Subject: Greenhouse kit for market gardeners

Hello,

We supply small market gardens and want to sell our own hoop-style greenhouse kit, about 300 a year. Growers need an earlier spring and a dry place to work, but can't pay for a glasshouse. The kit should cost us no more than $5,000 ex works, without concrete.

The usual site is a level concrete pad, 5.6 m wide and 16.5 m long. The house must stand wholly on it, though doors may swing beyond. Planning rules cap the height at 4 m. We need at least 60 m² of floor, and a 1.8 m person must be able to stand upright 0.3 m from the side wall. Buyers fit their own M12 anchors, each good for 6 kN of pull.

Please design for 0.4 kPa of snow and for a 20 m/s wind from any direction, taken one at a time. The air inside is always damp.

Barrows go in at one end and out at the other, so each end needs a door with at least 0.9 m by 2.1 m clear when open. It must work from both sides, so that nobody gets shut in. Few sites have power. In summer the grower must still be able to open an area equal to a third of the floor. The covering will wear out before the frame does, and the grower should be able to renew it without making new holes.

Two or three people will put the house up with hand tools and a cordless drill, with no welding or lifting gear. Our delivery truck takes pieces up to 4.2 m long, and the whole kit should weigh under 900 kg.

Please send us a proposal.

Regards,
Purchasing

# The design

**What the weather asks of one arch**

A 20 m/s wind presses with about 0.25 kPa (½ × 1.25 × 20²). I add a fifth to both loads and design for 0.48 kPa of snow and 0.3 kPa of wind. With arches 1,219 mm apart on a 4,877 mm span, one bay carries 0.48 × 1.219 × 4.877 = 2.85 kN of snow. A side wind pushes it with 0.3 × 1.219 × 3.44 = 1.26 kN. The main frame is S355 steel, which I allow 237 MPa, its yield over 1.5.

**A shape to stand up in**

A plain half circle on this span is the simplest hoop, but 0.3 m from its side it is only 1.17 m high. Raised on 0.6 m posts it still gives only 1.74 m under the tube, and its crown is nearly flat where snow lies.

I keep the sides upright to 1,200 mm, turn them through a 1,625 mm shoulder and run straight to a peak at 27°. The tube's underside is then 2.1 m up at 0.3 m from the post line. A 45° roof on the same sides would shed snow better, but would peak at 4.3 m, over the planning limit.

**Thirteen arches, in truck lengths**

Twelve bays give 14,628 mm between the end arches and about 70 m² inside. Ten would give 59 m², too little, and eleven don't divide into lengths of three. Purlins, side rails and baseboards come in lengths of three bays, about 3.7 m; four bays would be 4.9 m and miss the truck.

Fewer arches would save posts. But at a pitch of 1,829 mm each takes half as much load again. Even at the brief's own wind, the post's foot would go from about 190 to 290 MPa.

**Where the steel is thick**

Side wind bends a middle post's foot with about 830 N·m, by estimate. A 42.4 x 3.2 mm pipe has a section modulus of 3,594 mm³, so it sees 231 MPa. With a 2 mm wall it would see 339 MPa. Bows are 33.7 x 2.6 mm pipe, at about 223 MPa. The two end arches carry half a bay each, so 2 mm walls serve there in a side wind, at about 170 MPa (339 / 2), and save weight.

Each post is welded to a 12 mm plate for the buyer's anchors. The bow enters the post by 250 mm, with 2.3 mm of play, and a cross bolt near the bow's tip fixes its height.

**Joints without special tube ends**

An arch in one piece would be 8.7 m long. I split it into two half bows and a short ridge connector, so the long tube needs only one large bend and the tight 140 mm peak bend stays in a short piece. The tubes butt flush, and the film meets no step.

Swaged tube ends would save loose parts but need their own tooling. The cost aim decides for stock pipe and sawn spigots, which reach 150 mm into each tube. The spigots are tapped for M6 screws, because their 3 mm walls are heavy for drilling screws.

**Film on the roof, sheet in the ends**

Twin-wall sheet all over would last longer. It weighs 1.5 kg/m² against 0.14 for 0.15 mm polyethylene film. Over some 133 m² that adds about 180 kg, taking the kit from an estimated 740 kg to about 920 kg, over the limit. The film also uses a tenth of the plastic, which suits the price.

The film is pinched in aluminium channels by a zigzag stainless wire that springs out under two lips. Nothing pierces it, and a new sheet goes into the same channels.

The gables have doorways to frame, so they get 8 mm polycarbonate on square steel tube. Polycarbonate grows about 3 mm a metre between winter and summer, so its 5.5 mm screws pass through 14 mm holes.

**Air without power**

Fans are ruled out, and roll-up gear costs money on every kit. Instead a side rail runs 1.44 m above the floor. The wires below it come out, and the side film is tied up at the rail. This opens 1.2 m along both sides, about 34 m² between the posts. The rail's lower groove is free for an insect net.

**Doors for a barrow**

Each leaf is 1,098 x 2,400 mm, of aluminium sections round two 5 mm acrylic panes. It opens outward on three hinges. An overhead friction stay stops it at 100°. The slam latch has a knob on each side.

**Keeping it upright lengthwise**

The purlin under the peaks holds the arches at their pitch. At each corner a brace slopes from the end bow to its neighbour, so wind on a gable is led down to the second post.

**How the pieces are made**

- Posts and purlins are sawn and drilled; the gables' square tubes are only sawn, except that the uprights are welded to plates. Bows are roll-bent, and the connector is draw-bent. Posts and uprights are galvanised after welding, so the zinc covers the weld.
- Post straps, at 44 a kit or 13,200 a year, earn a blanking die. Rail brackets, at 1,200, are laser-cut and bent on a brake.
- Channels and door sections are extruded 6063, and the door rails get open screw ports.
- Boards are cedar, with pilot holes.
- Film, sheets, hinges, latches, stays, seals and fasteners are bought. Screws into wood are stainless because of the damp.

**Putting it up**

1. Level and anchor the plated posts and uprights.
2. Screw each arch together on the ground, lift it into its posts and bolt it. A middle arch weighs about 18 kg.
3. Bolt on the purlins, then the wind braces.
4. Lay foam tape and thresholds, then fit baseboards, gable frames, base channels and side rails.
5. Fit door frames, panels and gable channels.
6. Pull the film over in calm air and wire it in.
7. Build and hang the doors.

**Check against the brief**

- Pad of 5.6 x 16.5 m: met, 5.02 x 14.70 m over channels and door handles.
- Height under 4 m: met, 3.47 m over the gable channels.
- Floor of 60 m²: met, about 70 m².
- Headroom of 1.8 m at 0.3 m from the side: met, 2.1 m.
- Snow and wind: to be tested. The highest estimate in the steel is 231 MPa against 237, at loads a fifth above the brief's. That is for side wind on undrilled pipe; wind on a gable, roof uplift and the sections at the bolt holes must be worked out before release, for steel and anchors alike.
- Anchors of 6 kN: to be tested, estimated at about 5 kN for the worst.
- Damp: to be tested. Zinc-coated steel, aluminium, stainless steel and painted cedar suit it, but tapped threads and the cut edges of galvanised strip are bare and must get zinc-rich paint.
- Doorway of 0.9 x 2.1 m: met, 1.04 m between open leaf and strike, and 2.35 m from threshold to stay.
- Doors worked from both sides: met, the latch's pin goes through the leaf and stands out 18 mm as a knob on each side.
- Summer opening of a third of the floor: met, about 48% from the sides alone.
- Cover renewed without new holes: met for the film, which is wired into the same channels. New gable sheets need drilling, but the frame doesn't.
- Hand tools, two or three people: to be tested in a first build. The gable sheets are sawn to the arch and drilled on site.
- Pieces up to 4.2 m: met, the longest is 3,695 mm.
- Under 900 kg: estimated at 740 kg, to be weighed.
- $5,000: not costed; parts and labour have to be priced before we can promise it. Stock pipe, film, lighter end arches and manual venting serve it.
- 300 a year: the processes are chosen for it.

I accept some weak spots. Half the snow together with the full design wind would bring about 317 MPa, which uses up most of the margin to yield. The house isn't for gales of 30 m/s, and snow deeper than the design load must be swept off. Not accepted, but open, are the post welds: they still need a fatigue check before any kit is sold. An end bow has 4.7 mm of play in its post until the gable channel is screwed to both. Tying up the side film is slower than winding a crank.

design.py (build123d, millimetres) builds the pieces and their assembly, and ends with product, the parts list, where each made piece names the folder of its shop programs. Its other words: bodies: what moves as one, the first standing still; joins: how the copies of a body hold; joints: a tree, each at 0 in the pose drawn; after: joints that move first; holds_by: the pair that keeps a setting, or hand, or load; stops: copies that meet at the end of a range; loops: pins that close a linkage; order: each copy with the way it comes from, and how far; show: about six seconds of the product at work; stands: false if it is held, hung or bolted down; mounted: what a wall, door or bench holds; along: threaded on before the wire is fixed; carries: the load of its use; yearly: how many are made in a year; spec: the ratings, loads, sizes and flows of such a product. Part 1 of 2:

FILE: design.py
"""Gothic-arch hoop greenhouse, 16 x 48 ft: film on thirteen steel bows, polycarbonate gables, two doors."""
from math import asin, atan, cos, degrees, floor, hypot, pi, radians, sin, sqrt, tan

from build123d import *


# Arch. A place on a bow is its distance along the centre line from the ground, and its offset outward.
SPAN, PITCH, BOWS = 4877, 1219, 13
SIDE, SHOULDER_R, SLOPE, PEAK_R = 1200, 1625, 27, 140
BOW_D, POST_D = 33.7, 42.4  # stock sizes of 1 in and 1-1/4 in pipe
TUBE_WALL, BOW_WALL, POST_WALL = 2, 2.6, 3.2  # a middle arch takes a whole bay's load, an end arch half of it
POST_TOP = 609  # the kit's plated posts, for concrete footings or a slab
BASE_W, BASE_T, BASE_LAND, ANCHOR_HOLE, DRAIN_HOLE = 150, 12, 30, 14, 12
BASE_ANCHORS, CORNER_ANCHORS = [(-x, y) for x in (5, 98) for y in (-53, 53)], [(-42, -98), (-98, -42)]
UPRIGHT_BASE_L, UPRIGHT_ANCHORS = 220, [(-x, -y) for x in (65, 165) for y in (0, 95)]
FOOT_Z = BASE_T + 4  # boards, jambs and panels begin above the weld beads
ENTRY, FOOT_BOLT_Z = 250, 395  # the bolt passes near the bow's tip, where that is hardly bent
CONNECTOR_LEG = 400  # bow and connector butt flush, so that the film meets no step
BOW_SPIGOT_D, BOW_SPIGOT_WALL, BOW_SPIGOT_IN = 26, 3, 150
SPIGOT_D, SPIGOT_IN, SPIGOT_OUT = 26.9, 125, 75
PURLIN_END, LENGTH_BAYS = 19, 3  # purlins, rails and boards come in 12 ft lengths
HALF, END, LENGTH = SPAN / 2, PITCH * (BOWS - 1) / 2, LENGTH_BAYS * PITCH
BOW_R, POST_R = BOW_D / 2, POST_D / 2
SWEEP, CENTRE_X = 90 - SLOPE, HALF - SHOULDER_R
KNEE_Z = SIDE + SHOULDER_R * tan(radians(SWEEP / 2))
APEX_Z = KNEE_Z + HALF * tan(radians(SLOPE))
SHOULDER_END = SIDE + SHOULDER_R * radians(SWEEP)
APEX = SHOULDER_END + (CENTRE_X + SHOULDER_R * cos(radians(SWEEP))) / cos(radians(SLOPE))
CROWN_DROP = PEAK_R / cos(radians(SLOPE)) - PEAK_R
BOW_START, BOW_END = POST_TOP - ENTRY, APEX - CONNECTOR_LEG
PURLIN_Z = APEX_Z - CROWN_DROP - BOW_D

# Fasteners: 5/16-18 carriage bolts, 1/4-20 hex bolts, lock nuts, No. 12 screws with a 5/16 in hexagon, No. 8 countersunk
BOLT_D, BOLT_HOLE, DOME_D, DOME_H, NUT_AF, NUT_H = 7.94, 9.5, 18, 4.4, 12.7, 8.7
NECK_H, NECK_HOLE, NECK_HOLE_R = 4, 8.8, 1  # a square hole holds the carriage bolt's square neck (ASME B18.5)
BAND_BOLT_L, FOOT_BOLT_L, RIDGE_BOLT_L = 25.4, 63.5, 101.6
RAIL_BOLT_D, RAIL_BOLT_L, RAIL_BOLT_AF, RAIL_HEAD_H, RAIL_NUT_H = 6.35, 16, 11.1, 4, 8
STRAP_BOLT_L = 57.15
SCREW_D, SCREW_PASS, SCREW_HOLE, SCREW_AF, SCREW_HEAD_H, COLLAR_D, SEAL_D = 5.5, 6, 7, 7.9, 4.5, 10.5, 25
SHORT, LONG, WOOD_L, PILOT_D, PILOT_DEPTH = 19, 25, 32, 4, 33
M6, M6_CORE, M6_HOLE, M6_AF, PIN_L = 6, 5, 6.6, 10, 10
FLAT_D, FLAT_HEAD, FLAT_HOLE, FLAT_PILOT = 4.2, 8, 4.5, 3.3

# Wind braces and small steel fittings
BRACE_D, BRACE_WALL, BRACE_FLAT, BRACE_END, BRACE_TOP, BRACE_FOOT = 25.4, 1.5, 45, 18, 1525, 800
BAND_T, BAND_W, BAND_SLIT, BAND_BEND, BAND_FLAT, BAND_HOLE, BAND_EAR = 2, 22, 3, 4, 2.5, 48, 62
STRAP_T, STRAP_W, STRAP_BEND, STRAP_HOLE, STRAP_EAR = 1.5, 19, 2, 17, 28  # ears from the pipe's side
BRACKET_T, BRACKET_W, BRACKET_BEND, BRACKET_HOLE, BRACKET_END, BLANK_R = 3, 32, 3, 40, 13, 4
HEADER_HOLES = (POST_R, POST_R + 30)  # two screws keep a header or a gable board from swinging
TIE_T, TIE_W, TIE_HOLES = 6, 36, (0, 100, 170)

# Baseboards, of 2 x 8 lumber
BOARD_T, BOARD_H, STRAP_PITCH, RUN_END, RUN_GAP = 38, 184, 92, 14, 2
TAPE_W, TAPE_H = 25, 22  # foam on the slab, which the boards squeeze to 16
RUN, BOARD_Z, BOARD_TOP = END - RUN_END, FOOT_Z + BOARD_H / 2, FOOT_Z + BOARD_H
STRAP_Z = (BOARD_Z - STRAP_PITCH / 2, BOARD_Z + STRAP_PITCH / 2)
MIDDLE_BOARD, END_BOARD = (RUN_GAP / 2, LENGTH - RUN_GAP / 2), (LENGTH + RUN_GAP / 2, RUN)
BOARD_FACE, END_BOARD_L = HALF + POST_R + BOARD_T, END_BOARD[1] - END_BOARD[0]

# Film lock: 6 mil film, pinched under the lips of a groove by a zigzag wire
RAIL_AT, FILM_T = 1440, 0.15
WEB, LOCK_H, GROOVE_W, MOUTH_W, POCKET_H, LIP_R = 1.5, 12, 24, 18, 2.8, 0.7
LOCK_PITCH, BASE_SCREWS = 305, 12  # channels are screwed every foot
BASE_LOCK_Z = BOARD_TOP - 20  # the film laps over the baseboard and is wired to its outer face
BOLT_GROOVE, BOLT_SLOT = 11.6, 6.8  # keeps a 1/4 in hexagon head from turning
WIRE_D, WIRE_R, WIRE_ANGLE, RAIL_CRESTS = 2, 8, 20, 18
GABLE_WIRES = ((190, 20), (1480, 33))  # start and crests; the lower one comes out to lift the side film in summer
WIRE_PITCH, WIRE_BITE, WIRE_FREE = 1200, 0.04, 6  # the crests dent the film, and are bent 6 degrees further than they sit
FILM_LEAN, FILM_CROWN, FILM_RAMP = 2.4, 115, 90  # taut over baseboards, ridge bolts and channels
RAIL_L, GROOVE_AT = RUN / 2 - RUN_GAP, (BOLT_GROOVE + GROOVE_W) / 2 + WEB
LOCK_W, LIP_H = GROOVE_W + 2 * WEB, LOCK_H - WEB
WIRE_H = LIP_H - POCKET_H / 2
WIRE_SWING = (GROOVE_W - WIRE_D) / 2 - FILM_T + WIRE_BITE + WIRE_R / cos(radians(WIRE_ANGLE)) - WIRE_R
WIRE_STEP = 2 * WIRE_SWING / tan(radians(WIRE_ANGLE))

# Gable. Its y runs outward from the end bow's centre line.
SQUARE, UPRIGHT_X = 38, 605
BOW_ROOM = 5  # uprights and girts end short of the bow
MID_Z, HEADER_Z, TOP_Z, SILL_H = 1400, 2510, 2620, 140
PANEL_T, PANEL_W = 8, 1219  # twin-wall sheet; its upright flutes and the tape on their ends aren't drawn
PANEL_PLAY, PANEL_GAP, PANEL_EDGE, PANEL_HOLE, PAD_D = 0.8, 12, 9, 14, 30  # room to grow in the sun
STRIP_W, STRIP_GROOVE = 54, 14
CAP_LEG, CAP_RIB, PEAK_CAP_L = 26, 15, 1070
CAP_STEP = (645, 765)  # here the gable channel steps from the post down onto the bow
DOME_HOLE, BAND_SLOT_W, BAND_SLOT = 20, 22, (-9, 0, 9)  # room in its floor for the foot bolt and the brace band
POST_SCREWS, CAP_FIRST_SCREW, PEAK_CAP_SCREWS = (98, 330), 820, (95, 235, 570, 800, 1030)  # clear of bow's foot and spigot
STEEL_Y, FACE_Y = SQUARE / 2 - BOW_R, SQUARE - BOW_R
PANEL_Y = FACE_Y + WEB
TRIM_Y = PANEL_Y + PANEL_T + PANEL_PLAY
INNER_X, OUTER_X = UPRIGHT_X - SQUARE / 2, UPRIGHT_X + SQUARE / 2
SILL_L, SILL_X = HALF - POST_R - OUTER_X, (HALF - POST_R + OUTER_X) / 2
SILL_SCREWS = [SILL_X + side * at for side in (-1, 1) for at in (SILL_X - PANEL_W, 760)]
PANEL_SILL_SCREWS = [(x, FOOT_Z + SILL_H / 2) for x in SILL_SCREWS if round(x) != PANEL_W]
PANEL_SCREWS = [(UPRIGHT_X, 700), (UPRIGHT_X, 2000), (900, MID_Z), (1820, MID_Z), (1450, HEADER_Z), (300, TOP_Z)]

# Door
DOOR_W, DOOR_T, DOOR_Y, DOOR_FOOT, DOOR_GAP = 1098, 32, -28, 18, 7
STILE_W, DOOR_RAIL_H, TOP_RAIL_H, LIGHT_H = 90, 185, 130, 950
DOOR_WALL, FIN, STOP, PANE_T, PANE_SLOT, PANE_DEPTH, PANE_ROOM = 2.2, 32, 16, 5, 9, 14, 4
RIB_T, RIB_W = 4.4, 60  # the walls that take screws
GASKET_LIP = 2.5  # squeezed to 2 in the groove
PORT_D, PORT_AT, PORT_SLIT, ACCESS_D, CORNER_SCREW_L = 4.4, 18.4, 2.2, 12, 32
JAMB_SCREWS, HEAD_SCREWS, JAMB_LIP = (260, 900, 1550, 2250), (-400, 400), 28
THRESHOLD_W, THRESHOLD_TOP, SWEEP_T, SWEEP_WIPE, HEAD_SEAL_T, HEAD_SEAL_W = 100, 40, 3, 0.5, 3, 12
HANDLE_D, HANDLE_SPAN, HANDLE_OUT, HANDLE_R, HANDLE_IN = 12, 120, 44, 18, 30
HANDLE_SCREW_L, HANDLE_TAP, HANDLE_DRILL = 45, 16, 20
PULL_W, PULL_GRIP, PULL_OUT, PULL_L = 25, 96, 40, 144  # the pull on the inside
HINGE_L, HINGE_W, HINGE_T, KNUCKLE_R, HINGE_PIN, HINGE_HOLES = 100, 26, 2.6, 6.5, 6, ((18, -36), (18, 0), (18, 36))
HINGE_Z = (300, 1240, 2170)
LATCH_IN, LATCH_DOWN, LATCH_TRAVEL, LATCH_BITE, LATCH_RAMP, LATCH_PLAY = 50, 135, 13, 9, 15, 1
CASE_X, CASE_W, CASE_H, FLANGE_W, FLANGE_T, LATCH_HOLES = (-38, 21), 32, 32, 76, 3, ((12, -28), (12, 28))
SLIDE_W, SLIDE_H, SLIDE_TAIL, KNOB_D, KNOB_OUT, BARREL_D, BARREL_HOLE = 20, 22, 8, 8, 18, 24, 25
STRIKE_T, STRIKE_W, STRIKE_H, STRIKE_HOLES = 4, 57, 70, ((45, -22), (45, 22))
DOOR_SWING, STAY_ON_DOOR, STAY_ON_HEAD, STAY_OUT, STAY_DOWN = 100, 500, 600, 26, 37
STAY_T, STAY_W, STAY_PIN, LUG_PITCH, LUG_EDGE, SHOE_D, SHOE_H = 6, 25, 10, 60, 9, 28, 16
DOOR_LUG_ROWS, HEAD_LUG_ROWS = (-16, 12), (55, 95)  # heights of the screws over the stay's arm
DOOR_H, DOOR_RAIL_L = 2 * (DOOR_RAIL_H + LIGHT_H) + TOP_RAIL_H, DOOR_W - 2 * STILE_W
OPENING_X, OPENING_Z = DOOR_W / 2 + DOOR_GAP, DOOR_FOOT + DOOR_H + DOOR_GAP / 2
DOOR_RAILS = [(n * (DOOR_RAIL_H + LIGHT_H), h) for n, h in enumerate((DOOR_RAIL_H, DOOR_RAIL_H, TOP_RAIL_H))]
PORTS = [z + at for z, h in DOOR_RAILS for at in (PORT_AT, h - PORT_AT)]
HANDLE_Z = DOOR_RAIL_H * 1.5 + LIGHT_H
PIN_X, PIN_Y, INSIDE_Y = -DOOR_W / 2, DOOR_Y + DOOR_T / 2 + DOOR_GAP, DOOR_Y - DOOR_T / 2

TO_X, FROM_X, TO_Y, FROM_Y, DOWN = Rot(0, 90, 0), Rot(0, -90, 0), Rot(-90, 0, 0), Rot(90, 0, 0), Rot(180, 0, 0)
HALF_TURN = Rot(0, 0, 180)
ON_FLOOR = (Align.CENTER, Align.CENTER, Align.MIN)
HANGING = (Align.CENTER, Align.CENTER, Align.MAX)


# ---------------------------------------------------------------- shared geometry
def frame(origin, x, z):
    return Plane(origin, x_dir=x, z_dir=z).location


def mirrored(place):
    """The same place on the other side of the ridge, for a piece that is symmetric about its own xz plane."""
    plane = Plane(place)
    return frame(*[(-v.X, v.Y, v.Z) for v in (plane.origin, plane.x_dir, plane.z_dir)])


def each(places, *within):
    return [place * inner for place in places for inner in within]


def both(*places):
    return [copy for place in places for copy in (place, mirrored(place))]


def on_bow(along, out=0):
    """A place on the right half bow: x points outward, z up along the tube."""
    turned = min(max(along - SIDE, 0), SHOULDER_END - SIDE)
    shoulder = Pos(CENTRE_X, 0, SIDE) * Rot(0, -degrees(turned / SHOULDER_R), 0)
    return shoulder * Pos(SHOULDER_R + out, 0, along - SIDE - turned)


def shoulder_x(z, out=0):
    return CENTRE_X + sqrt((SHOULDER_R + out) ** 2 - (z - SIDE) ** 2)


def roof_z(x, out=0):
    return APEX_Z - x * tan(radians(SLOPE)) + out / cos(radians(SLOPE))


def swept(section, corners, radius):
    """The section, where it lies, led along straights and bends."""
    with BuildPart() as part:
        with BuildLine() as path:
            FilletPolyline(*corners, radius=radius)
        sweep(section, path.wire())
    return part.part


def extrusion(section, length):
    with BuildPart() as part:
        with BuildSketch():
            add(section)
        extrude(amount=length / 2, both=True)
    return part.part


def drilled(blank, holes):
    """holes: (place, diameter, depth); each goes in against its place's z."""
    with BuildPart() as part:
        add(blank)
        for place, d, depth in holes:
            with Locations(place):
                Hole(d / 2, depth)
    return part.part


def arch_face(out, crown_r, lean=0):
    """The house's cross-section, out beyond the bows' centre line."""
    with BuildSketch() as arch:
        with BuildLine():
            shoulder = CenterArc((CENTRE_X, SIDE), SHOULDER_R + out, lean, SWEEP - lean)
            foot, eave = shoulder @ 0, shoulder @ 1
            side = Line(foot, (foot.X + foot.Y * tan(radians(lean)), 0))
            Line(side @ 1, (0, 0))
            Line(eave, (0, roof_z(0, out)))
            mirror(about=Plane.YZ)
        make_face()
        fillet(arch.vertices().sort_by(Axis.Y)[-1], crown_r)
    return arch.sketch


def ring(d, wall=TUBE_WALL):
    with BuildSketch() as section:
        Circle(d / 2)
        Circle(d / 2 - wall, mode=Mode.SUBTRACT)
    return section.sketch


def bar(x0, x1, y0, y1):
    """A rectangle between two x and two y."""
    with BuildSketch() as section:
        with Locations(((x0 + x1) / 2, (y0 + y1) / 2)):
            Rectangle(abs(x1 - x0), abs(y1 - y0))
    return section.sketch


# ---------------------------------------------------------------- arches and bracing
def base_plate(y, anchors, length=BASE_W):
    """The post stands on the origin; the plate reaches inward from it."""
    with BuildPart() as plate:
        with BuildSketch():
            with Locations((BASE_LAND - length / 2, y)):
                RectangleRounded(length, BASE_W, BASE_T)
            with Locations(*anchors):
                Circle(ANCHOR_HOLE / 2, mode=Mode.SUBTRACT)
            Circle(DRAIN_HOLE / 2, mode=Mode.SUBTRACT)
        extrude(amount=BASE_T)
    return plate.part


def make_base_plate():
    return base_plate(0, BASE_ANCHORS)


def make_corner_plate():
    return base_plate(BASE_LAND - BASE_W / 2, CORNER_ANCHORS)


def make_upright_plate():
    return base_plate(BASE_LAND - BASE_W / 2, UPRIGHT_ANCHORS, UPRIGHT_BASE_L)


def neck_hole(seat):
    """The square for a carriage bolt's neck, through the near wall of a tube."""
    with BuildPart() as hole:
        with Locations(seat):
            Box(NECK_HOLE, NECK_HOLE, 2 * NECK_H, align=HANGING)
    return hole.part


FOOT_SEAT, RIDGE_SEAT = Pos(POST_R, 0, FOOT_BOLT_Z) * TO_X, Pos(0, 0, APEX_Z - CROWN_DROP + BOW_R)
BOW_SEAT, CONNECTOR_SEAT = [on_bow(BOW_END + side * BOW_SPIGOT_IN / 2, -BOW_R) * FROM_X for side in (-1, 1)]
BOW_PATH = [on_bow(BOW_START).position, Vector(HALF, 0, KNEE_Z), on_bow(BOW_END).position]
PEAK_PATH = [BOW_PATH[-1], Vector(0, 0, APEX_Z), mirrored(on_bow(BOW_END)).position]
STRAP_SEAT = Pos(0, POST_R + STRAP_T, 0) * TO_Y  # along the house, where the hole doesn't weaken the arch
END_POST_HOLES = [(FOOT_SEAT, BOLT_HOLE, POST_D + 4)]
POST_HOLES = [*END_POST_HOLES, (Pos(0, 0, STRAP_Z[1]) * STRAP_SEAT, BOLT_HOLE, POST_D + 6)]  # wide, so that the board can find its height
BOW_HOLES = [(on_bow(FOOT_BOLT_Z, BOW_R) * TO_X, BOLT_HOLE, BOW_D + 4), (BOW_SEAT, M6_HOLE, 2 * BOW_WALL)]
CONNECTOR_HOLES = [(RIDGE_SEAT, BOLT_HOLE, BOW_D + 4), *[(seat, M6_HOLE, 2 * BOW_WALL) for seat in both(CONNECTOR_SEAT)]]
BOW_TAPS = [(on_bow(RAIL_AT, -BOW_R) * FROM_X, M6, 3 * BOW_WALL)]
SPIGOT_TAPS = [(Pos(-BOW_SPIGOT_D / 2, 0, side * BOW_SPIGOT_IN / 2) * FROM_X, M6, 3 * BOW_SPIGOT_WALL) for side in (-1, 1)]


def post(wall, holes):
    with BuildPart() as tube:
        with BuildSketch(Plane.XY.offset(BASE_T)):
            add(ring(POST_D, wall))
        extrude(amount=POST_TOP - BASE_T)
        add(neck_hole(FOOT_SEAT), mode=Mode.SUBTRACT)
    return drilled(tube.part, holes)


def make_post():
    return post(POST_WALL, POST_HOLES)


def make_end_post():
    return post(TUBE_WALL, END_POST_HOLES)


def bow(wall, holes):
    return drilled(swept(on_bow(BOW_START) * ring(BOW_D, wall), BOW_PATH, SHOULDER_R), holes)


def make_half_bow():
    return bow(BOW_WALL, BOW_HOLES + BOW_TAPS)


def make_end_bow():
    return bow(TUBE_WALL, BOW_HOLES)


def connector(wall):
    with BuildPart() as tube:
        add(swept(on_bow(BOW_END) * ring(BOW_D, wall), PEAK_PATH, PEAK_R))
        add(neck_hole(RIDGE_SEAT), mode=Mode.SUBTRACT)
    return drilled(tube.part, CONNECTOR_HOLES)


def make_ridge_connector():
    return connector(BOW_WALL)


def make_end_connector():
    return connector(TUBE_WALL)


def make_bow_spigot():
    return drilled(extrusion(ring(BOW_SPIGOT_D, BOW_SPIGOT_WALL), 2 * BOW_SPIGOT_IN), SPIGOT_TAPS)


def drilled_tube(d, start, end, holes):
    """A tube along y with upright bolt holes."""
    with BuildPart() as tube:
        with BuildSketch(Plane.XZ.offset(-end)):
            add(ring(d))
        extrude(amount=end - start)
        with Locations(*[(0, y, 0) for y in holes]):
            Cylinder(BOLT_HOLE / 2, 2 * d, mode=Mode.SUBTRACT)
    return tube.part


FIRST_PURLIN = (BOW_D, -PURLIN_END, LENGTH + PURLIN_END, range(0, LENGTH + 1, PITCH))
PURLIN = (BOW_D, PURLIN_END, LENGTH + PURLIN_END, range(PITCH, LENGTH + 1, PITCH))
SPIGOT = (SPIGOT_D, PURLIN_END - SPIGOT_OUT, PURLIN_END + SPIGOT_IN, [0])


def make_first_purlin():
    return drilled_tube(*FIRST_PURLIN)


def make_purlin():
    return drilled_tube(*PURLIN)


def make_purlin_spigot():
    return drilled_tube(*SPIGOT)


BAND_RING, BAND_NECK, BAND_EAR_Y = BOW_R + BAND_T / 2, BAND_BEND + BAND_T / 2, (BAND_SLIT + BAND_T) / 2
BAND_OPEN = degrees(atan(BAND_FLAT / (BAND_RING + BAND_NECK))
                    + asin((BAND_EAR_Y + BAND_NECK) / hypot(BAND_RING + BAND_NECK, BAND_FLAT)))
BAND_ROOT = (BAND_RING + BAND_NECK) * cos(radians(BAND_OPEN)) + BAND_FLAT * sin(radians(BAND_OPEN))


def make_brace_band():
    """A slit ring round z, its ears toward +x."""
    with BuildPart() as band:
        with BuildLine():
            loop = CenterArc((0, 0), BAND_RING, BAND_OPEN, 360 - 2 * BAND_OPEN)
            for end, side in ((loop @ 0, 1), (loop @ 1, -1)):
                flat = PolarLine(end, BAND_FLAT, side * (BAND_OPEN - 90))
                neck = TangentArc(flat @ 1, (BAND_ROOT, side * BAND_EAR_Y), tangent=flat % 1)
                Line(neck @ 1, (BAND_EAR, side * BAND_EAR_Y))
        with BuildSketch(Plane.YZ.offset(BAND_EAR)):
            with Locations((BAND_EAR_Y, 0)):
                Rectangle(BAND_T, BAND_W)
        sweep()
        fillet(band.edges().filter_by(Axis.Y).group_by(Axis.X)[-1], BLANK_R)
        with BuildSketch(Pos(BAND_HOLE, 0, 0) * TO_Y):
            RectangleRounded(NECK_HOLE, NECK_HOLE, NECK_HOLE_R)
        extrude(amount=BOW_R, both=True, mode=Mode.SUBTRACT)
    return band.part


def brace_bands():
    """The two bands of a gable's right corner, turned until their ears lie along the brace; y points outward."""
    seats = [on_bow(BRACE_TOP), Pos(0, -PITCH, 0) * on_bow(BRACE_FOOT)]
    eyes = [seat.position for seat in seats]
    for _ in range(4):
        bands = []
        for seat, way, up in zip(seats, (eyes[1] - eyes[0], eyes[0] - eyes[1]), (-1, 1)):
            axis = Plane(seat).z_dir * up
            bands.append(Plane(seat.position, x_dir=way - axis * way.dot(axis), z_dir=axis).location)
        eyes = [(band * Pos(BAND_HOLE, BAND_SLIT / 2 + BAND_T + BRACE_WALL, 0)).position for band in bands]
    return bands, eyes


BANDS, BRACE_EYES = brace_bands()
BRACE_WAY = BRACE_EYES[1] - BRACE_EYES[0]
BRACE_L = BRACE_WAY.length + 2 * BRACE_END
BRACE_TWIST = Plane(BANDS[0]).y_dir.get_signed_angle(Plane(BANDS[1]).y_dir, BRACE_WAY)

def wind_brace(hand):
    """Along z from its upper eye. The flats are twisted against each other, as the two bands lie."""
    flat_w = pi * (BRACE_D - BRACE_WALL) / 2 + BRACE_WALL
    round_at = BRACE_FLAT + 1.2 * BRACE_D
    with BuildPart(mode=Mode.PRIVATE) as end:
        with BuildSketch(Plane.XY.offset(BRACE_FLAT)) as flat:
            SlotOverall(flat_w, 2 * BRACE_WALL, rotation=90)
        with BuildSketch(Plane.XY.offset(round_at)):
            Circle(BRACE_D / 2)
        loft(ruled=True)
        with BuildSketch(Plane.XY.offset(BRACE_FLAT)):
            SlotOverall(flat_w - 2 * BRACE_WALL, 0.1, rotation=90)
        with BuildSketch(Plane.XY.offset(round_at)):
            Circle(BRACE_D / 2 - BRACE_WALL)
        loft(ruled=True, mode=Mode.SUBTRACT)
        extrude(flat.sketch, amount=-BRACE_FLAT)
        with Locations(Pos(0, 0, BRACE_END) * TO_X):
            Cylinder(BOLT_HOLE / 2, BRACE_D, mode=Mode.SUBTRACT)
    with BuildPart() as brace:
        with BuildSketch(Plane.XY.offset(round_at - BRACE_END)):
            add(ring(BRACE_D, BRACE_WALL))
        extrude(amount=BRACE_L - 2 * round_at)
        with Locations(Pos(0, 0, -BRACE_END), Pos(0, 0, BRACE_L - BRACE_END) * Rot(0, 0, hand * BRACE_TWIST) * DOWN):
            add(end.part)
    return brace.part


def make_left_wind_brace():
    return wind_brace(1)


def make_right_wind_brace():
    return wind_brace(-1)


# ---------------------------------------------------------------- straps, brackets and plates
def strap(r):
    """A two-hole strap round a pipe on z; its ears lie on the plane x = r."""
    with BuildPart() as part:
        with BuildSketch() as section:
            Circle(r + STRAP_T)
            add(bar(0, r, -r - STRAP_T, r + STRAP_T))
            add(bar(r - STRAP_T, r, -r - STRAP_EAR, r + STRAP_EAR))
            Circle(r, mode=Mode.SUBTRACT)
            add(bar(0, 2 * r, -r, r), mode=Mode.SUBTRACT)
            for inset, radius in ((0, STRAP_BEND + STRAP_T), (STRAP_T, STRAP_BEND)):
                fillet(section.vertices().filter_by(lambda v: hypot(v.X - r + inset, abs(v.Y) - r - inset) < 0.01), radius)
        extrude(amount=STRAP_W / 2, both=True)
        tips = part.edges().filter_by(Axis.X).group_by(Axis.Y)
        fillet(tips[0] + tips[-1], BLANK_R)
        with Locations(*[Pos(r, side * (r + STRAP_HOLE), 0) * TO_X for side in (-1, 1)]):
            Hole(SCREW_HOLE / 2)
    return part.part


def make_post_strap():
    """Only the upper strap of a post is bolted, but either serves there."""
    with BuildPart() as part:
        add(strap(POST_R))
        with Locations(STRAP_SEAT):
            Cylinder(SCREW_HOLE / 2, POST_D + 2 * STRAP_T, align=HANGING, mode=Mode.SUBTRACT)
    return part.part


PIN_SEAT = Pos(-BOW_R - STRAP_T, 0, 0) * FROM_X
RAIL_STRAP_HOLES = [(PIN_SEAT, M6_HOLE, 3 * STRAP_T)]


def make_rail_strap():
    return drilled(strap(BOW_R), RAIL_STRAP_HOLES)


LYING_LEG = Pos(BRACKET_HOLE, 0, BRACKET_T)


def standing_leg(*holes):
    return [Pos(BRACKET_T, 0, z) * TO_X for z in holes]


def bracket(*holes):
    """An angle with its heel on y: one leg lies along x, the other, with these holes, along z."""
    with BuildPart() as part:
        with BuildSketch(Plane.XZ) as section:
            add(bar(0, BRACKET_HOLE + BRACKET_END, 0, BRACKET_T))
            add(bar(0, BRACKET_T, 0, holes[-1] + BRACKET_END))
            for corner, radius in ((0, BRACKET_BEND + BRACKET_T), (BRACKET_T, BRACKET_BEND)):
                fillet(section.vertices().sort_by_distance((corner, corner))[0], radius)
        extrude(amount=BRACKET_W / 2, both=True)
        fillet(part.edges().filter_by(Axis.Z).group_by(Axis.X)[-1] + part.edges().filter_by(Axis.X).group_by(Axis.Z)[-1], BLANK_R)
        with Locations(LYING_LEG, *standing_leg(*holes)):
            Hole(SCREW_HOLE / 2)
    return part.part


def make_angle_bracket():
    return bracket(POST_R)


def make_rail_bracket():
    return bracket(BOW_R)


def make_header_bracket():
    return bracket(*HEADER_HOLES)


def make_tie_plate():
    with BuildPart() as plate:
        with BuildSketch():
            with Locations((TIE_HOLES[-1] / 2, 0)):
                SlotCenterToCenter(TIE_HOLES[-1], TIE_W)
            with Locations(*[(x, 0) for x in TIE_HOLES]):
                Circle(SCREW_HOLE / 2, mode=Mode.SUBTRACT)
        extrude(amount=TIE_T)
    return plate.part


# ---------------------------------------------------------------- boards
BASE_SCREW_Y = [(n - (BASE_SCREWS - 1) / 2) * LOCK_PITCH for n in range(BASE_SCREWS)]
STRAP_SCREW_Y = [n * PITCH + side * (POST_R + STRAP_HOLE) for n in range(BOWS // 2) for side in (-1, 1)]


def board_pilots(start, end, hand=1):
    """For straps and brackets on the inner face, and for the base channel on the outer; y runs from the board's middle."""
    inner = [Pos(0, hand * (y - (start + end) / 2), z) * FROM_X
             for y in STRAP_SCREW_Y + [END - POST_R - BRACKET_HOLE] if start < y < end for z in STRAP_Z]
    outer = [Pos(BOARD_T, y, BASE_LOCK_Z) * TO_X for y in BASE_SCREW_Y]
    return [(place, PILOT_D, PILOT_DEPTH) for place in inner + outer]


def baseboard(start, end, hand=1):
    with BuildPart() as board:
        with Locations((BOARD_T / 2, 0, BOARD_Z)):
            Box(BOARD_T, end - start, BOARD_H)
    return drilled(board.part, board_pilots(start, end, hand))


def make_middle_baseboard():
    return baseboard(*MIDDLE_BOARD)


def make_left_end_baseboard():
    return baseboard(*END_BOARD, -1)


def make_right_end_baseboard():
    return baseboard(*END_BOARD)


SILL_PILOTS = ([Pos(x - SILL_X, BOARD_T / 2, SILL_H / 2) * TO_Y for x in SILL_SCREWS]
               + [Pos(side * (SILL_L / 2 - BRACKET_HOLE), 0, SILL_H) for side in (-1, 1)])


def make_gable_board():
    with BuildPart() as board:
        Box(SILL_L - 2 * RUN_GAP, BOARD_T, SILL_H, align=ON_FLOOR)
        with Locations(*SILL_PILOTS):
            Hole(PILOT_D / 2, PILOT_DEPTH)
    return board.part


def make_tape(length, width=TAPE_W, height=TAPE_H):
    with BuildPart() as tape:
        Box(width, length, height, align=ON_FLOOR)
    return tape.part


# ---------------------------------------------------------------- film lock
def lock_section():
    """One lock groove: x is its height, y runs across it. Every edge that the film passes is round."""
    with BuildSketch() as section:
        add(bar(0, LOCK_H, -LOCK_W / 2, LOCK_W / 2))
        add(bar(WEB, LIP_H, -GROOVE_W / 2, GROOVE_W / 2), mode=Mode.SUBTRACT)
        add(bar(LIP_H, LOCK_H, -MOUTH_W / 2, MOUTH_W / 2), mode=Mode.SUBTRACT)
        fillet(section.vertices().filter_by(lambda v: v.X > LIP_H + LIP_R or abs(v.Y) < MOUTH_W / 2 + LIP_R), LIP_R)
    return section.sketch


def rail_section():
    """The film is wired into the upper groove; the lower one is for a summer net."""
    with BuildSketch() as section:
        with Locations((0, -GROOVE_AT), (0, GROOVE_AT)):
            add(lock_section())
        add(bar(0, LOCK_H, -BOLT_GROOVE / 2 - WEB, BOLT_GROOVE / 2 + WEB))
        add(bar(WEB, LIP_H, -BOLT_GROOVE / 2, BOLT_GROOVE / 2), mode=Mode.SUBTRACT)
        add(bar(0, WEB, -BOLT_SLOT / 2, BOLT_SLOT / 2), mode=Mode.SUBTRACT)
    return section.sketch


def make_side_rail():
    with BuildPart() as rail:
        with BuildSketch(Plane.XZ):
            add(rail_section())
        extrude(amount=RAIL_L / 2, both=True)
    return rail.part


BASE_HOLES = [(Pos(WEB, 0, y) * TO_X, SCREW_HOLE, 2 * WEB) for y in BASE_SCREW_Y]


def make_base_channel():
    return drilled(extrusion(lock_section(), END_BOARD_L), BASE_HOLES)


def cap_section(hand=1):
    """The gable channel: a lock groove whose back lies on the bow, and a slot for the panels' edge."""
    with BuildSketch() as section:
        add(lock_section())
        add(bar(0, WEB, 0, hand * (TRIM_Y + WEB)))
        add(bar(-CAP_LEG, 0, hand * TRIM_Y, hand * (TRIM_Y + WEB)))
        add(bar(-CAP_RIB, 0, hand * (FACE_Y - PANEL_PLAY / 2), hand * (PANEL_Y - PANEL_PLAY / 2)))
    return section.sketch


def cap_path(start, end):
    """The corners of the line that the gable channels' backs follow: up the post, then over the bow."""
    straights = ((start, POST_R), (CAP_STEP[0], POST_R), (CAP_STEP[1], BOW_R))
    knee = Vector(HALF + BOW_R, 0, roof_z(HALF + BOW_R, BOW_R))
    return [*[on_bow(*at).position for at in straights], knee, on_bow(end, BOW_R).position]


CAP_R, CAP_END = SHOULDER_R + BOW_R, APEX - PEAK_CAP_L - RUN_GAP
CAP_SEATS = [*[on_bow(along, POST_R + WEB) * TO_X for along in POST_SCREWS],
             *[on_bow(along, BOW_R + WEB) * TO_X for along in range(CAP_FIRST_SCREW, floor(CAP_END), LOCK_PITCH)]]
CAP_HOLES = [(on_bow(FOOT_BOLT_Z, POST_R) * FROM_X, DOME_HOLE, 2 * WEB), *[(seat, SCREW_PASS, 2 * WEB) for seat in CAP_SEATS],
             *[(on_bow(BRACE_TOP + at, BOW_R) * FROM_X, BAND_SLOT_W, 2 * WEB) for at in BAND_SLOT]]
PEAK_CAP = on_bow(APEX - PEAK_CAP_L, BOW_R)
PEAK_CAP_MITRE = PEAK_CAP_L + BOW_R * tan(radians(SLOPE)) - RUN_GAP / 2
PEAK_CAP_HOLES = [(Pos(WEB, 0, PEAK_CAP_L - at) * TO_X, SCREW_PASS, 2 * WEB) for at in PEAK_CAP_SCREWS]


def gable_channel(hand):
    return drilled(swept(on_bow(FOOT_Z, POST_R) * cap_section(hand), cap_path(FOOT_Z, CAP_END), CAP_R), CAP_HOLES)


def make_left_gable_channel():
    return gable_channel(1)


def make_right_gable_channel():
    return gable_channel(-1)


def mitred(section, length, mitre):
    with BuildPart() as part:
        extrude(section, amount=2 * length, dir=(0, 0, 1))
        split(bisect_by=Plane(Pos(0, 0, length) * Rot(0, mitre, 0)), keep=Keep.BOTTOM)
    return part.part


def peak_channel(hand):
    """Straight; the two of a gable meet in a mitre."""
    return drilled(mitred(cap_section(hand), PEAK_CAP_MITRE, -SLOPE), PEAK_CAP_HOLES)


def make_left_peak_channel():
    return peak_channel(1)


def make_right_peak_channel():
    return peak_channel(-1)


def zigzag(place, crests):
    """The corners of a wire that runs along place(distance)."""
    corners = [place((n + 0.5) * WIRE_STEP) * Pos(0, (-1) ** n * WIRE_SWING, 0) for n in range(crests)]
    return [p.position for p in (place(0), *corners, place(crests * WIRE_STEP))]


def in_cap(distance):
    """A place in the gable channels' groove, at the wire's height."""
    at, way = CAP_LINE @ (distance / CAP_LINE.length), CAP_LINE % (distance / CAP_LINE.length)
    return frame(at, Vector(0, 1, 0).cross(way), way) * Pos(WIRE_H, 0, 0)


CAP_LINE = FilletPolyline(*cap_path(0, APEX), radius=CAP_R).wire()
RAIL_WIRE = zigzag(lambda s: Pos(0, 0, s - RAIL_CRESTS * WIRE_STEP / 2), RAIL_CRESTS)
SIDE_WIRE, ROOF_WIRE = [zigzag(lambda s: in_cap(start + s), crests) for start, crests in GABLE_WIRES]


def bent_rod(corners, d, radius):
    with BuildSketch(Plane(corners[0], z_dir=corners[1] - corners[0])) as section:
        Circle(d / 2)
    return swept(section.sketch, corners, radius)


def make_rail_wire():
    return bent_rod(RAIL_WIRE, WIRE_D, WIRE_R)


def make_side_wire():
    return bent_rod(SIDE_WIRE, WIRE_D, WIRE_R)


def make_roof_wire():
    return bent_rod(ROOF_WIRE, WIRE_D, WIRE_R)


def draped(groove, grown):
    """What the film lies on at a channel: its top, with a pocket for the wire and a ramp at each side."""
    reach = groove + LOCK_W / 2
    with BuildSketch() as section:
        Polygon((LOCK_H, -reach), (LOCK_H, reach), (-2 * LOCK_H, reach + FILM_RAMP), (-2 * LOCK_H, -reach - FILM_RAMP), align=None)
        with Locations((0, groove)):
            add(bar(LIP_H - POCKET_H, LIP_H, -GROOVE_W / 2, GROOVE_W / 2), mode=Mode.SUBTRACT)
            add(bar(LIP_H, LOCK_H, -MOUTH_W / 2, MOUTH_W / 2), mode=Mode.SUBTRACT)
        if grown:
            offset(amount=grown, kind=Kind.INTERSECTION)
    return section.sketch


def house_form(grown):
    """The solid that the film is drawn over."""
    with BuildPart() as edge:
        add(swept(on_bow(0, POST_R) * draped(0, grown), cap_path(0, APEX + FILM_RAMP), CAP_R))
        split(bisect_by=Plane.YZ)
        mirror(about=Plane.YZ)
    with BuildPart() as form:
        with BuildSketch(Plane.XZ):
            add(arch_face(BOW_R + grown, FILM_CROWN + grown, FILM_LEAN))
        with BuildSketch(*sides(RAIL * FROM_Y)):
            add(draped(GROOVE_AT, grown))
        with BuildSketch(*sides(BASE_LOCK * FROM_Y)):
            add(draped(0, grown))
        extrude(amount=RUN + grown, both=True)
        with Locations((0, -END, 0), (0, END, 0)):
            add(edge.part)
    return form.part


def make_film():
    """One sheet from base channel to base channel, as it lies when it is wired in and trimmed."""
    with BuildPart() as film:
        add(house_form(FILM_T))
        add(house_form(0), mode=Mode.SUBTRACT)
        with BuildSketch(Plane.XZ):
            add(arch_face(BOW_R - WEB, PEAK_R + BOW_R - WEB))
        extrude(amount=END + 2 * FILM_RAMP, both=True, mode=Mode.SUBTRACT)
        with Locations((0, 0, BASE_LOCK_Z - (LOCK_W - WEB) / 2)):
            Box(2 * SPAN, 2 * END + LOCK_W - WEB, APEX_Z, align=ON_FLOOR, mode=Mode.INTERSECT)
    return film.part


# ---------------------------------------------------------------- gables
def girt_length(z):
    return floor(shoulder_x(z + SQUARE / 2, -BOW_R - BOW_ROOM) - OUTER_X)


UPRIGHT_L = floor(roof_z(OUTER_X, -BOW_R - BOW_ROOM)) - BASE_T


def square_tube(length):
    with BuildPart() as tube:
        with BuildSketch():
            RectangleRounded(SQUARE, SQUARE, 1.5 * TUBE_WALL)
            RectangleRounded(SQUARE - 2 * TUBE_WALL, SQUARE - 2 * TUBE_WALL, TUBE_WALL / 2, mode=Mode.SUBTRACT)
        extrude(amount=length)
    return tube.part


def make_upright():
    return square_tube(UPRIGHT_L)


def make_mid_girt():
    return square_tube(girt_length(MID_Z))


def make_upper_girt():
    return square_tube(girt_length(HEADER_Z))


def make_top_girt():
    return square_tube(girt_length(TOP_Z))


def make_header():
    return square_tube(2 * INNER_X)


def panel(x0, x1):
    with BuildPart() as part:
        with BuildSketch(Plane.XZ):
            add(arch_face(PANEL_EDGE, PANEL_EDGE))
            add(bar(x0, x1, FOOT_Z, 2 * APEX_Z), mode=Mode.INTERSECT)
            RectangleRounded(2 * (OPENING_X + DOOR_GAP), 2 * OPENING_Z + DOOR_GAP, DOOR_GAP, mode=Mode.SUBTRACT)
            with Locations(*PANEL_SCREWS, *PANEL_SILL_SCREWS):
                Circle(PANEL_HOLE / 2, mode=Mode.SUBTRACT)
        extrude(amount=PANEL_T / 2, both=True)
    return part.part


def make_inner_panel():
    return panel(PANEL_GAP, PANEL_W - PANEL_GAP)


def make_outer_panel():
    return panel(PANEL_W + PANEL_GAP, SPAN)


def make_panel_pad():
    with BuildPart() as pad:
        Cylinder(PAD_D / 2, WEB, align=ON_FLOOR)
        Hole(SCREW_HOLE / 2)
    return pad.part


def strip_section():
    """An H with a screw groove down its middle; its back lies on y = 0."""
    top = TRIM_Y - FACE_Y + WEB
    with BuildSketch() as section:
        add(bar(0, STRIP_W / 2, 0, top))
        add(bar(0, STRIP_GROOVE / 2, WEB, top), mode=Mode.SUBTRACT)
        add(bar(STRIP_GROOVE / 2 + WEB, STRIP_W / 2, WEB, top - WEB), mode=Mode.SUBTRACT)
        mirror(about=Plane.YZ)
    return section.sketch


SIDE_STRIP_L = floor(roof_z(PANEL_W, BOW_R - CAP_LEG)) - FOOT_Z
STRIP_FOOT = Pos(0, WEB, SILL_H / 2) * TO_Y
PEAK_STRIP_L = floor(roof_z(STRIP_W / 2, BOW_R - CAP_LEG) - OPENING_Z)
STRIP_HOLES = [(STRIP_FOOT, SCREW_HOLE, 3 * WEB)]


def side_strip(hand):
    return drilled(mitred(strip_section(), SIDE_STRIP_L, hand * SLOPE), STRIP_HOLES)


def make_left_strip():
    return side_strip(1)


def make_right_strip():
    return side_strip(-1)


def make_peak_strip():
    return mitred(strip_section(), PEAK_STRIP_L, 0)


# ---------------------------------------------------------------- door frame and leaf
JAMB_T, HEAD_T = INNER_X - OPENING_X, HEADER_Z - SQUARE / 2 - OPENING_Z
JAMB_L, JAMB_Z = OPENING_Z - FOOT_Z, (OPENING_Z + FOOT_Z) / 2


def frame_section(thickness, stop_y, front, face_t, lip=0):
    """A box with a stop toward the opening (-x), a fin behind the steel and a lip over the panel's edge; y as in the gable."""
    back = stop_y - DOOR_WALL
    with BuildSketch() as section:
        add(bar(0, thickness, back, front))
        add(bar(face_t, thickness - DOOR_WALL, back + RIB_T, front - DOOR_WALL), mode=Mode.SUBTRACT)
        add(bar(-STOP, 0, back, stop_y))
        add(bar(thickness, thickness + FIN, -BOW_R - RIB_T, -BOW_R))
        if lip:
            add(bar(0, DOOR_WALL, front, TRIM_Y))
            add(bar(0, lip, TRIM_Y, TRIM_Y + DOOR_WALL))
    return section.sketch


JAMB_SECTION = frame_section(JAMB_T, INSIDE_Y, PANEL_Y, RIB_T, JAMB_LIP)
HEAD_SECTION = frame_section(HEAD_T, INSIDE_Y - DOOR_WALL, FACE_Y, DOOR_WALL)  # its stop laps behind the jambs


def make_latch_jamb():
    return drilled(extrusion(JAMB_SECTION, JAMB_L), LATCH_JAMB_HOLES)


def make_hinge_jamb():
    return drilled(extrusion(JAMB_SECTION, JAMB_L), HINGE_JAMB_HOLES)


def make_door_head():
    return drilled(extrusion(HEAD_SECTION, 2 * INNER_X - RUN_GAP), HEAD_HOLES)

def leaf_section(width, grooves, ports=False):
    """A box from x = 0 to width, with a glazing groove in the edges named (0, 1) and ribs at the other; a rail has screw ports."""
    edges = [Pos(), Pos(width, 0) * HALF_TURN]
    with BuildSketch() as section:
        add(bar(0, width, -DOOR_T / 2, DOOR_T / 2))
        add(bar(DOOR_WALL, width - DOOR_WALL, DOOR_WALL - DOOR_T / 2, DOOR_T / 2 - DOOR_WALL), mode=Mode.SUBTRACT)
        for n, edge in enumerate(edges):
            with Locations(edge):
                if n in grooves:
                    add(bar(0, PANE_DEPTH + DOOR_WALL, -PANE_SLOT / 2 - DOOR_WALL, PANE_SLOT / 2 + DOOR_WALL))
                    add(bar(0, PANE_DEPTH, -PANE_SLOT / 2, PANE_SLOT / 2), mode=Mode.SUBTRACT)
                else:
                    add(bar(0, PORT_AT if ports else DOOR_WALL, -DOOR_WALL / 2, DOOR_WALL / 2))
                    for side in (-1, 1):
                        add(bar(0, RIB_W, side * DOOR_T / 2, side * (DOOR_T / 2 - RIB_T)))
            if ports:
                with Locations(edge * Pos(PORT_AT, 0)):
                    Circle(PORT_D / 2 + DOOR_WALL)
                    Circle(PORT_D / 2, mode=Mode.SUBTRACT)
                    add(bar(0, PORT_D + DOOR_WALL, -PORT_SLIT / 2, PORT_SLIT / 2), mode=Mode.SUBTRACT)
    return section.sketch


def make_door_rail():
    return extrusion(leaf_section(DOOR_RAIL_H, (0, 1), ports=True), DOOR_RAIL_L)


def make_top_rail():
    return drilled(extrusion(leaf_section(TOP_RAIL_H, (0,), ports=True), DOOR_RAIL_L), TOP_RAIL_HOLES)


# (place, diameter, depth); a stile's glazed edge is x = 0, its foot z = 0
STILE_HOLES = ([(Pos(STILE_W, 0, z) * TO_X, ACCESS_D, 2 * DOOR_WALL) for z in PORTS]
               + [(Pos(PANE_DEPTH, 0, z) * FROM_X, SCREW_PASS, 2 * DOOR_WALL) for z in PORTS])
HANDLE_HOLES = [(Pos(STILE_W - HANDLE_IN, DOOR_T / 2, HANDLE_Z + side * HANDLE_SPAN / 2) * TO_Y, M6_HOLE, DOOR_T + RIB_T)
                for side in (-1, 1)]
LATCH_SEAT = Pos(STILE_W - LATCH_IN, -DOOR_T / 2, HANDLE_Z - LATCH_DOWN) * FROM_Y


def stile(holes):
    with BuildPart() as part:
        with BuildSketch():
            add(leaf_section(STILE_W, (0,)))
        extrude(amount=DOOR_H)
    return drilled(part.part, holes)


def make_hinge_stile():
    return stile(HINGE_STILE_HOLES)


def make_latch_stile():
    return stile(LATCH_STILE_HOLES)


def make_pane():
    lap = PANE_DEPTH - PANE_ROOM
    with BuildPart() as pane:
        Box(DOOR_RAIL_L + 2 * lap, PANE_T, LIGHT_H + 2 * lap)
    return pane.part


def make_glazing_channel():
    """A rubber U, wrapped round the pane's edge."""
    with BuildPart() as channel:
        Box(DOOR_RAIL_L + 2 * PANE_DEPTH, PANE_T + 2 * GASKET_LIP, LIGHT_H + 2 * PANE_DEPTH)
        Box(DOOR_RAIL_L, DOOR_T, LIGHT_H, mode=Mode.SUBTRACT)
        add(make_pane(), mode=Mode.SUBTRACT)
    return channel.part


HANDLE = [Vector(x * HANDLE_SPAN / 2, 0, z * HANDLE_OUT) for x, z in ((-1, 0), (-1, 1), (1, 1), (1, 0))]
HANDLE_TAPS = [(Pos(end) * DOWN, M6, HANDLE_DRILL) for end in HANDLE[::3]]


def make_handle():
    with BuildPart() as handle:
        add(bent_rod(HANDLE, HANDLE_D, HANDLE_R))
        with Locations(*[seat for seat, d, depth in HANDLE_TAPS]):
            CounterBoreHole(M6_CORE / 2, M6 / 2, HANDLE_TAP, HANDLE_DRILL)
    return handle.part


PULL_SEATS = [Pos(side * HANDLE_SPAN / 2, 0, BRACKET_T) for side in (-1, 1)]
PULL_HOLES = [(seat, M6_HOLE, 2 * BRACKET_T) for seat in PULL_SEATS]


def make_inside_pull():
    """A hat of strip, back to back with the handle on the same two screws."""
    x, low, high = (PULL_GRIP + BRACKET_T) / 2, BRACKET_T / 2, PULL_OUT + BRACKET_T / 2
    corners = [(-PULL_L / 2, 0, low), (-x, 0, low), (-x, 0, high), (x, 0, high), (x, 0, low), (PULL_L / 2, 0, low)]
    with BuildSketch(Plane.YZ.offset(-PULL_L / 2)) as section:
        add(bar(-PULL_W / 2, PULL_W / 2, 0, BRACKET_T))
    with BuildPart() as pull:
        add(swept(section.sketch, corners, BRACKET_BEND + BRACKET_T / 2))
        tips = pull.edges().filter_by(Axis.Z).group_by(Axis.X)
        fillet(tips[0] + tips[-1], BLANK_R)
    return drilled(pull.part, PULL_HOLES)


STRIKE_SEATS = [Pos(x, y, STRIKE_T) for x, y in STRIKE_HOLES]


def make_strike():
    """Its catching edge lies on x = 0."""
    with BuildPart() as strike:
        with BuildSketch():
            with Locations((STRIKE_W / 2, 0)):
                RectangleRounded(STRIKE_W, STRIKE_H, BLANK_R)
        extrude(amount=STRIKE_T)
        with Locations(*STRIKE_SEATS):
            CounterSinkHole(FLAT_HOLE / 2, FLAT_HEAD / 2, counter_sink_angle=90)
    return strike.part


# ---------------------------------------------------------------- bought parts
HINGE_SEATS = [Pos(x, HINGE_T - DOOR_GAP, z) * TO_Y for x, z in HINGE_HOLES]
LATCH_SEATS = [Pos(x, y, FLANGE_T) for x, y in LATCH_HOLES]
NOSE_X = LATCH_IN + DOOR_GAP - STOP - (LATCH_TRAVEL - LATCH_BITE)  # it passes the jamb's stop
NOSE_Z = DOOR_WALL + STRIKE_T + LATCH_PLAY


def make_latch_case():
    """On the stile's inner face, x toward the jamb; its barrel goes through the stile."""
    with BuildPart() as case:
        with Locations((sum(CASE_X) / 2, 0)):
            Box(CASE_X[1] - CASE_X[0], FLANGE_W, FLANGE_T, align=ON_FLOOR)
            Box(CASE_X[1] - CASE_X[0], CASE_W, CASE_H, align=ON_FLOOR)
        fillet(case.edges().filter_by(Axis.Z), BLANK_R)
        Cylinder(BARREL_D / 2, DOOR_T, align=HANGING)
        with BuildSketch(Plane.XZ):
            add(bar(-SLIDE_TAIL - LATCH_TRAVEL, NOSE_X, NOSE_Z - 0.1, NOSE_Z + SLIDE_H + 0.1))
        extrude(amount=SLIDE_W / 2 + 0.1, both=True, mode=Mode.SUBTRACT)
        with BuildSketch():
            SlotCenterToCenter(LATCH_TRAVEL, KNOB_D + 0.1)
        extrude(amount=DOOR_T + CASE_H, both=True, mode=Mode.SUBTRACT)
        with Locations(*LATCH_SEATS):
            CounterSinkHole(FLAT_HOLE / 2, FLAT_HEAD / 2, counter_sink_angle=90)
    return case.part


def make_latch_bolt():
    """A ramp, well longer than the bite, lets the door slam shut. The pin is a knob on both sides of the door."""
    top = NOSE_Z + SLIDE_H
    with BuildPart() as bolt:
        with BuildSketch(Plane.XZ):
            Polygon((-SLIDE_TAIL, NOSE_Z), (NOSE_X, NOSE_Z), (NOSE_X, NOSE_Z + 1), (NOSE_X - LATCH_RAMP, top), (-SLIDE_TAIL, top),
                    align=None)
        extrude(amount=SLIDE_W / 2, both=True)
        with Locations((LATCH_TRAVEL / 2, 0, -DOOR_T - KNOB_OUT)):
            Cylinder(KNOB_D / 2, DOOR_T + CASE_H + 2 * KNOB_OUT, align=ON_FLOOR)
        ends = bolt.edges().group_by(Axis.Z)
        fillet(ends[0] + ends[-1], KNOB_D / 4)
    return bolt.part


STAY_PINS = [Pos(x, INSIDE_Y - STAY_OUT - PIN_Y) for x in (STAY_ON_DOOR, STAY_ON_HEAD)]  # from the hinge pin
STAY_REACH = (STAY_PINS[1].position - (Rot(0, 0, DOOR_SWING) * STAY_PINS[0]).position).length
DOOR_LUG, HEAD_LUG = (STAY_OUT, DOOR_LUG_ROWS), (STAY_OUT - 2 * DOOR_WALL, HEAD_LUG_ROWS)


def lug_seats(reach, rows):
    return [Pos(side * LUG_PITCH / 2, reach - STAY_T, z) * FROM_Y for side in (-1, 1) for z in rows]


def make_stay_lug(reach, rows, head_d, head_h):
    """A foot on the plane y = reach, and a lug with a pin that hangs on z. The head lug's pin carries the friction shoe's cup."""
    with BuildPart() as lug:
        with BuildSketch():
            Circle(STAY_W / 2)
            add(bar(-STAY_W / 2, STAY_W / 2, 0, reach))
        extrude(amount=STAY_T)
        with BuildSketch(Plane.XZ.offset(-reach)) as foot:
            add(bar(-LUG_PITCH / 2 - LUG_EDGE, LUG_PITCH / 2 + LUG_EDGE, min(0, rows[0] - LUG_EDGE), rows[1] + LUG_EDGE))
            fillet(foot.vertices(), BLANK_R)
        extrude(amount=STAY_T)
        Cylinder(STAY_PIN / 2, STAY_T + 0.4, align=HANGING)
        with Locations((0, 0, -STAY_T - 0.4)):
            Cylinder(head_d / 2, head_h, align=HANGING)
        with Locations(*lug_seats(reach, rows)):
            Hole(SCREW_PASS / 2, STAY_T)
    return lug.part


def make_stay_arm():
    """It turns on the door's pin. The head's pin runs in the slot, whose far end stops the door."""
    near = STAY_ON_HEAD - STAY_ON_DOOR - STAY_PIN
    with BuildPart() as arm:
        with BuildSketch(Plane.XY.offset(-0.2)):
            with Locations((STAY_REACH / 2, 0)):
                SlotCenterToCenter(STAY_REACH, STAY_W)
            with Locations(((STAY_REACH + near) / 2, 0)):
                SlotCenterToCenter(STAY_REACH - near, STAY_PIN + 0.1, mode=Mode.SUBTRACT)
            Circle(STAY_PIN / 2 + 0.05, mode=Mode.SUBTRACT)
        extrude(amount=-STAY_T)
    return arm.part


def make_threshold():
    """It lies between the uprights' plates, level with them."""
    with BuildPart() as saddle:
        with BuildSketch(Plane.YZ):
            Polygon((-THRESHOLD_W / 2, 0), (THRESHOLD_W / 2, 0), (THRESHOLD_TOP / 2, BASE_T), (-THRESHOLD_TOP / 2, BASE_T), align=None)
        extrude(amount=UPRIGHT_X - BASE_LAND - RUN_GAP, both=True)
    return saddle.part


def make_door_sweep():
    """Its stem is bedded in silicone in the bottom rail's groove, and cut back under the stiles; its blade wipes the threshold."""
    with BuildPart() as seal:
        Box(DOOR_RAIL_L, PANE_SLOT, PANE_DEPTH, align=ON_FLOOR)
        Box(DOOR_W, SWEEP_T, DOOR_FOOT - BASE_T + SWEEP_WIPE, align=HANGING)
    return seal.part


def make_hinge_leaf(fixed):
    """The pin is on z and the plate along x. The fixed leaf has the pin and the outer knuckles."""
    third = HINGE_L / 3
    with BuildPart() as leaf:
        with BuildSketch():
            Circle(KNUCKLE_R)
            add(bar(0, HINGE_W, -DOOR_GAP, HINGE_T - DOOR_GAP))
        extrude(amount=HINGE_L / 2, both=True)
        with Locations(*[(0, 0, z) for z in ([0] if fixed else [-third, third])]):
            Cylinder(KNUCKLE_R + 0.3, third + 0.05, mode=Mode.SUBTRACT)
        Cylinder(HINGE_PIN / 2 - 0.03 * fixed, HINGE_L, mode=Mode.ADD if fixed else Mode.SUBTRACT)
        with Locations(*HINGE_SEATS):
            CounterSinkHole(FLAT_HOLE / 2, FLAT_HEAD / 2, counter_sink_angle=90)
    return leaf.part


def turned(*outline):
    with BuildPart() as part:
        with BuildSketch(Plane.XZ):
            Polygon(*outline, align=None)
        revolve(axis=Axis.Z)
    return part.part


def hexagon(across, height):
    with BuildPart() as part:
        with BuildSketch():
            RegularPolygon(across / 2, 6, major_radius=False)
        extrude(amount=height)
    return part.part
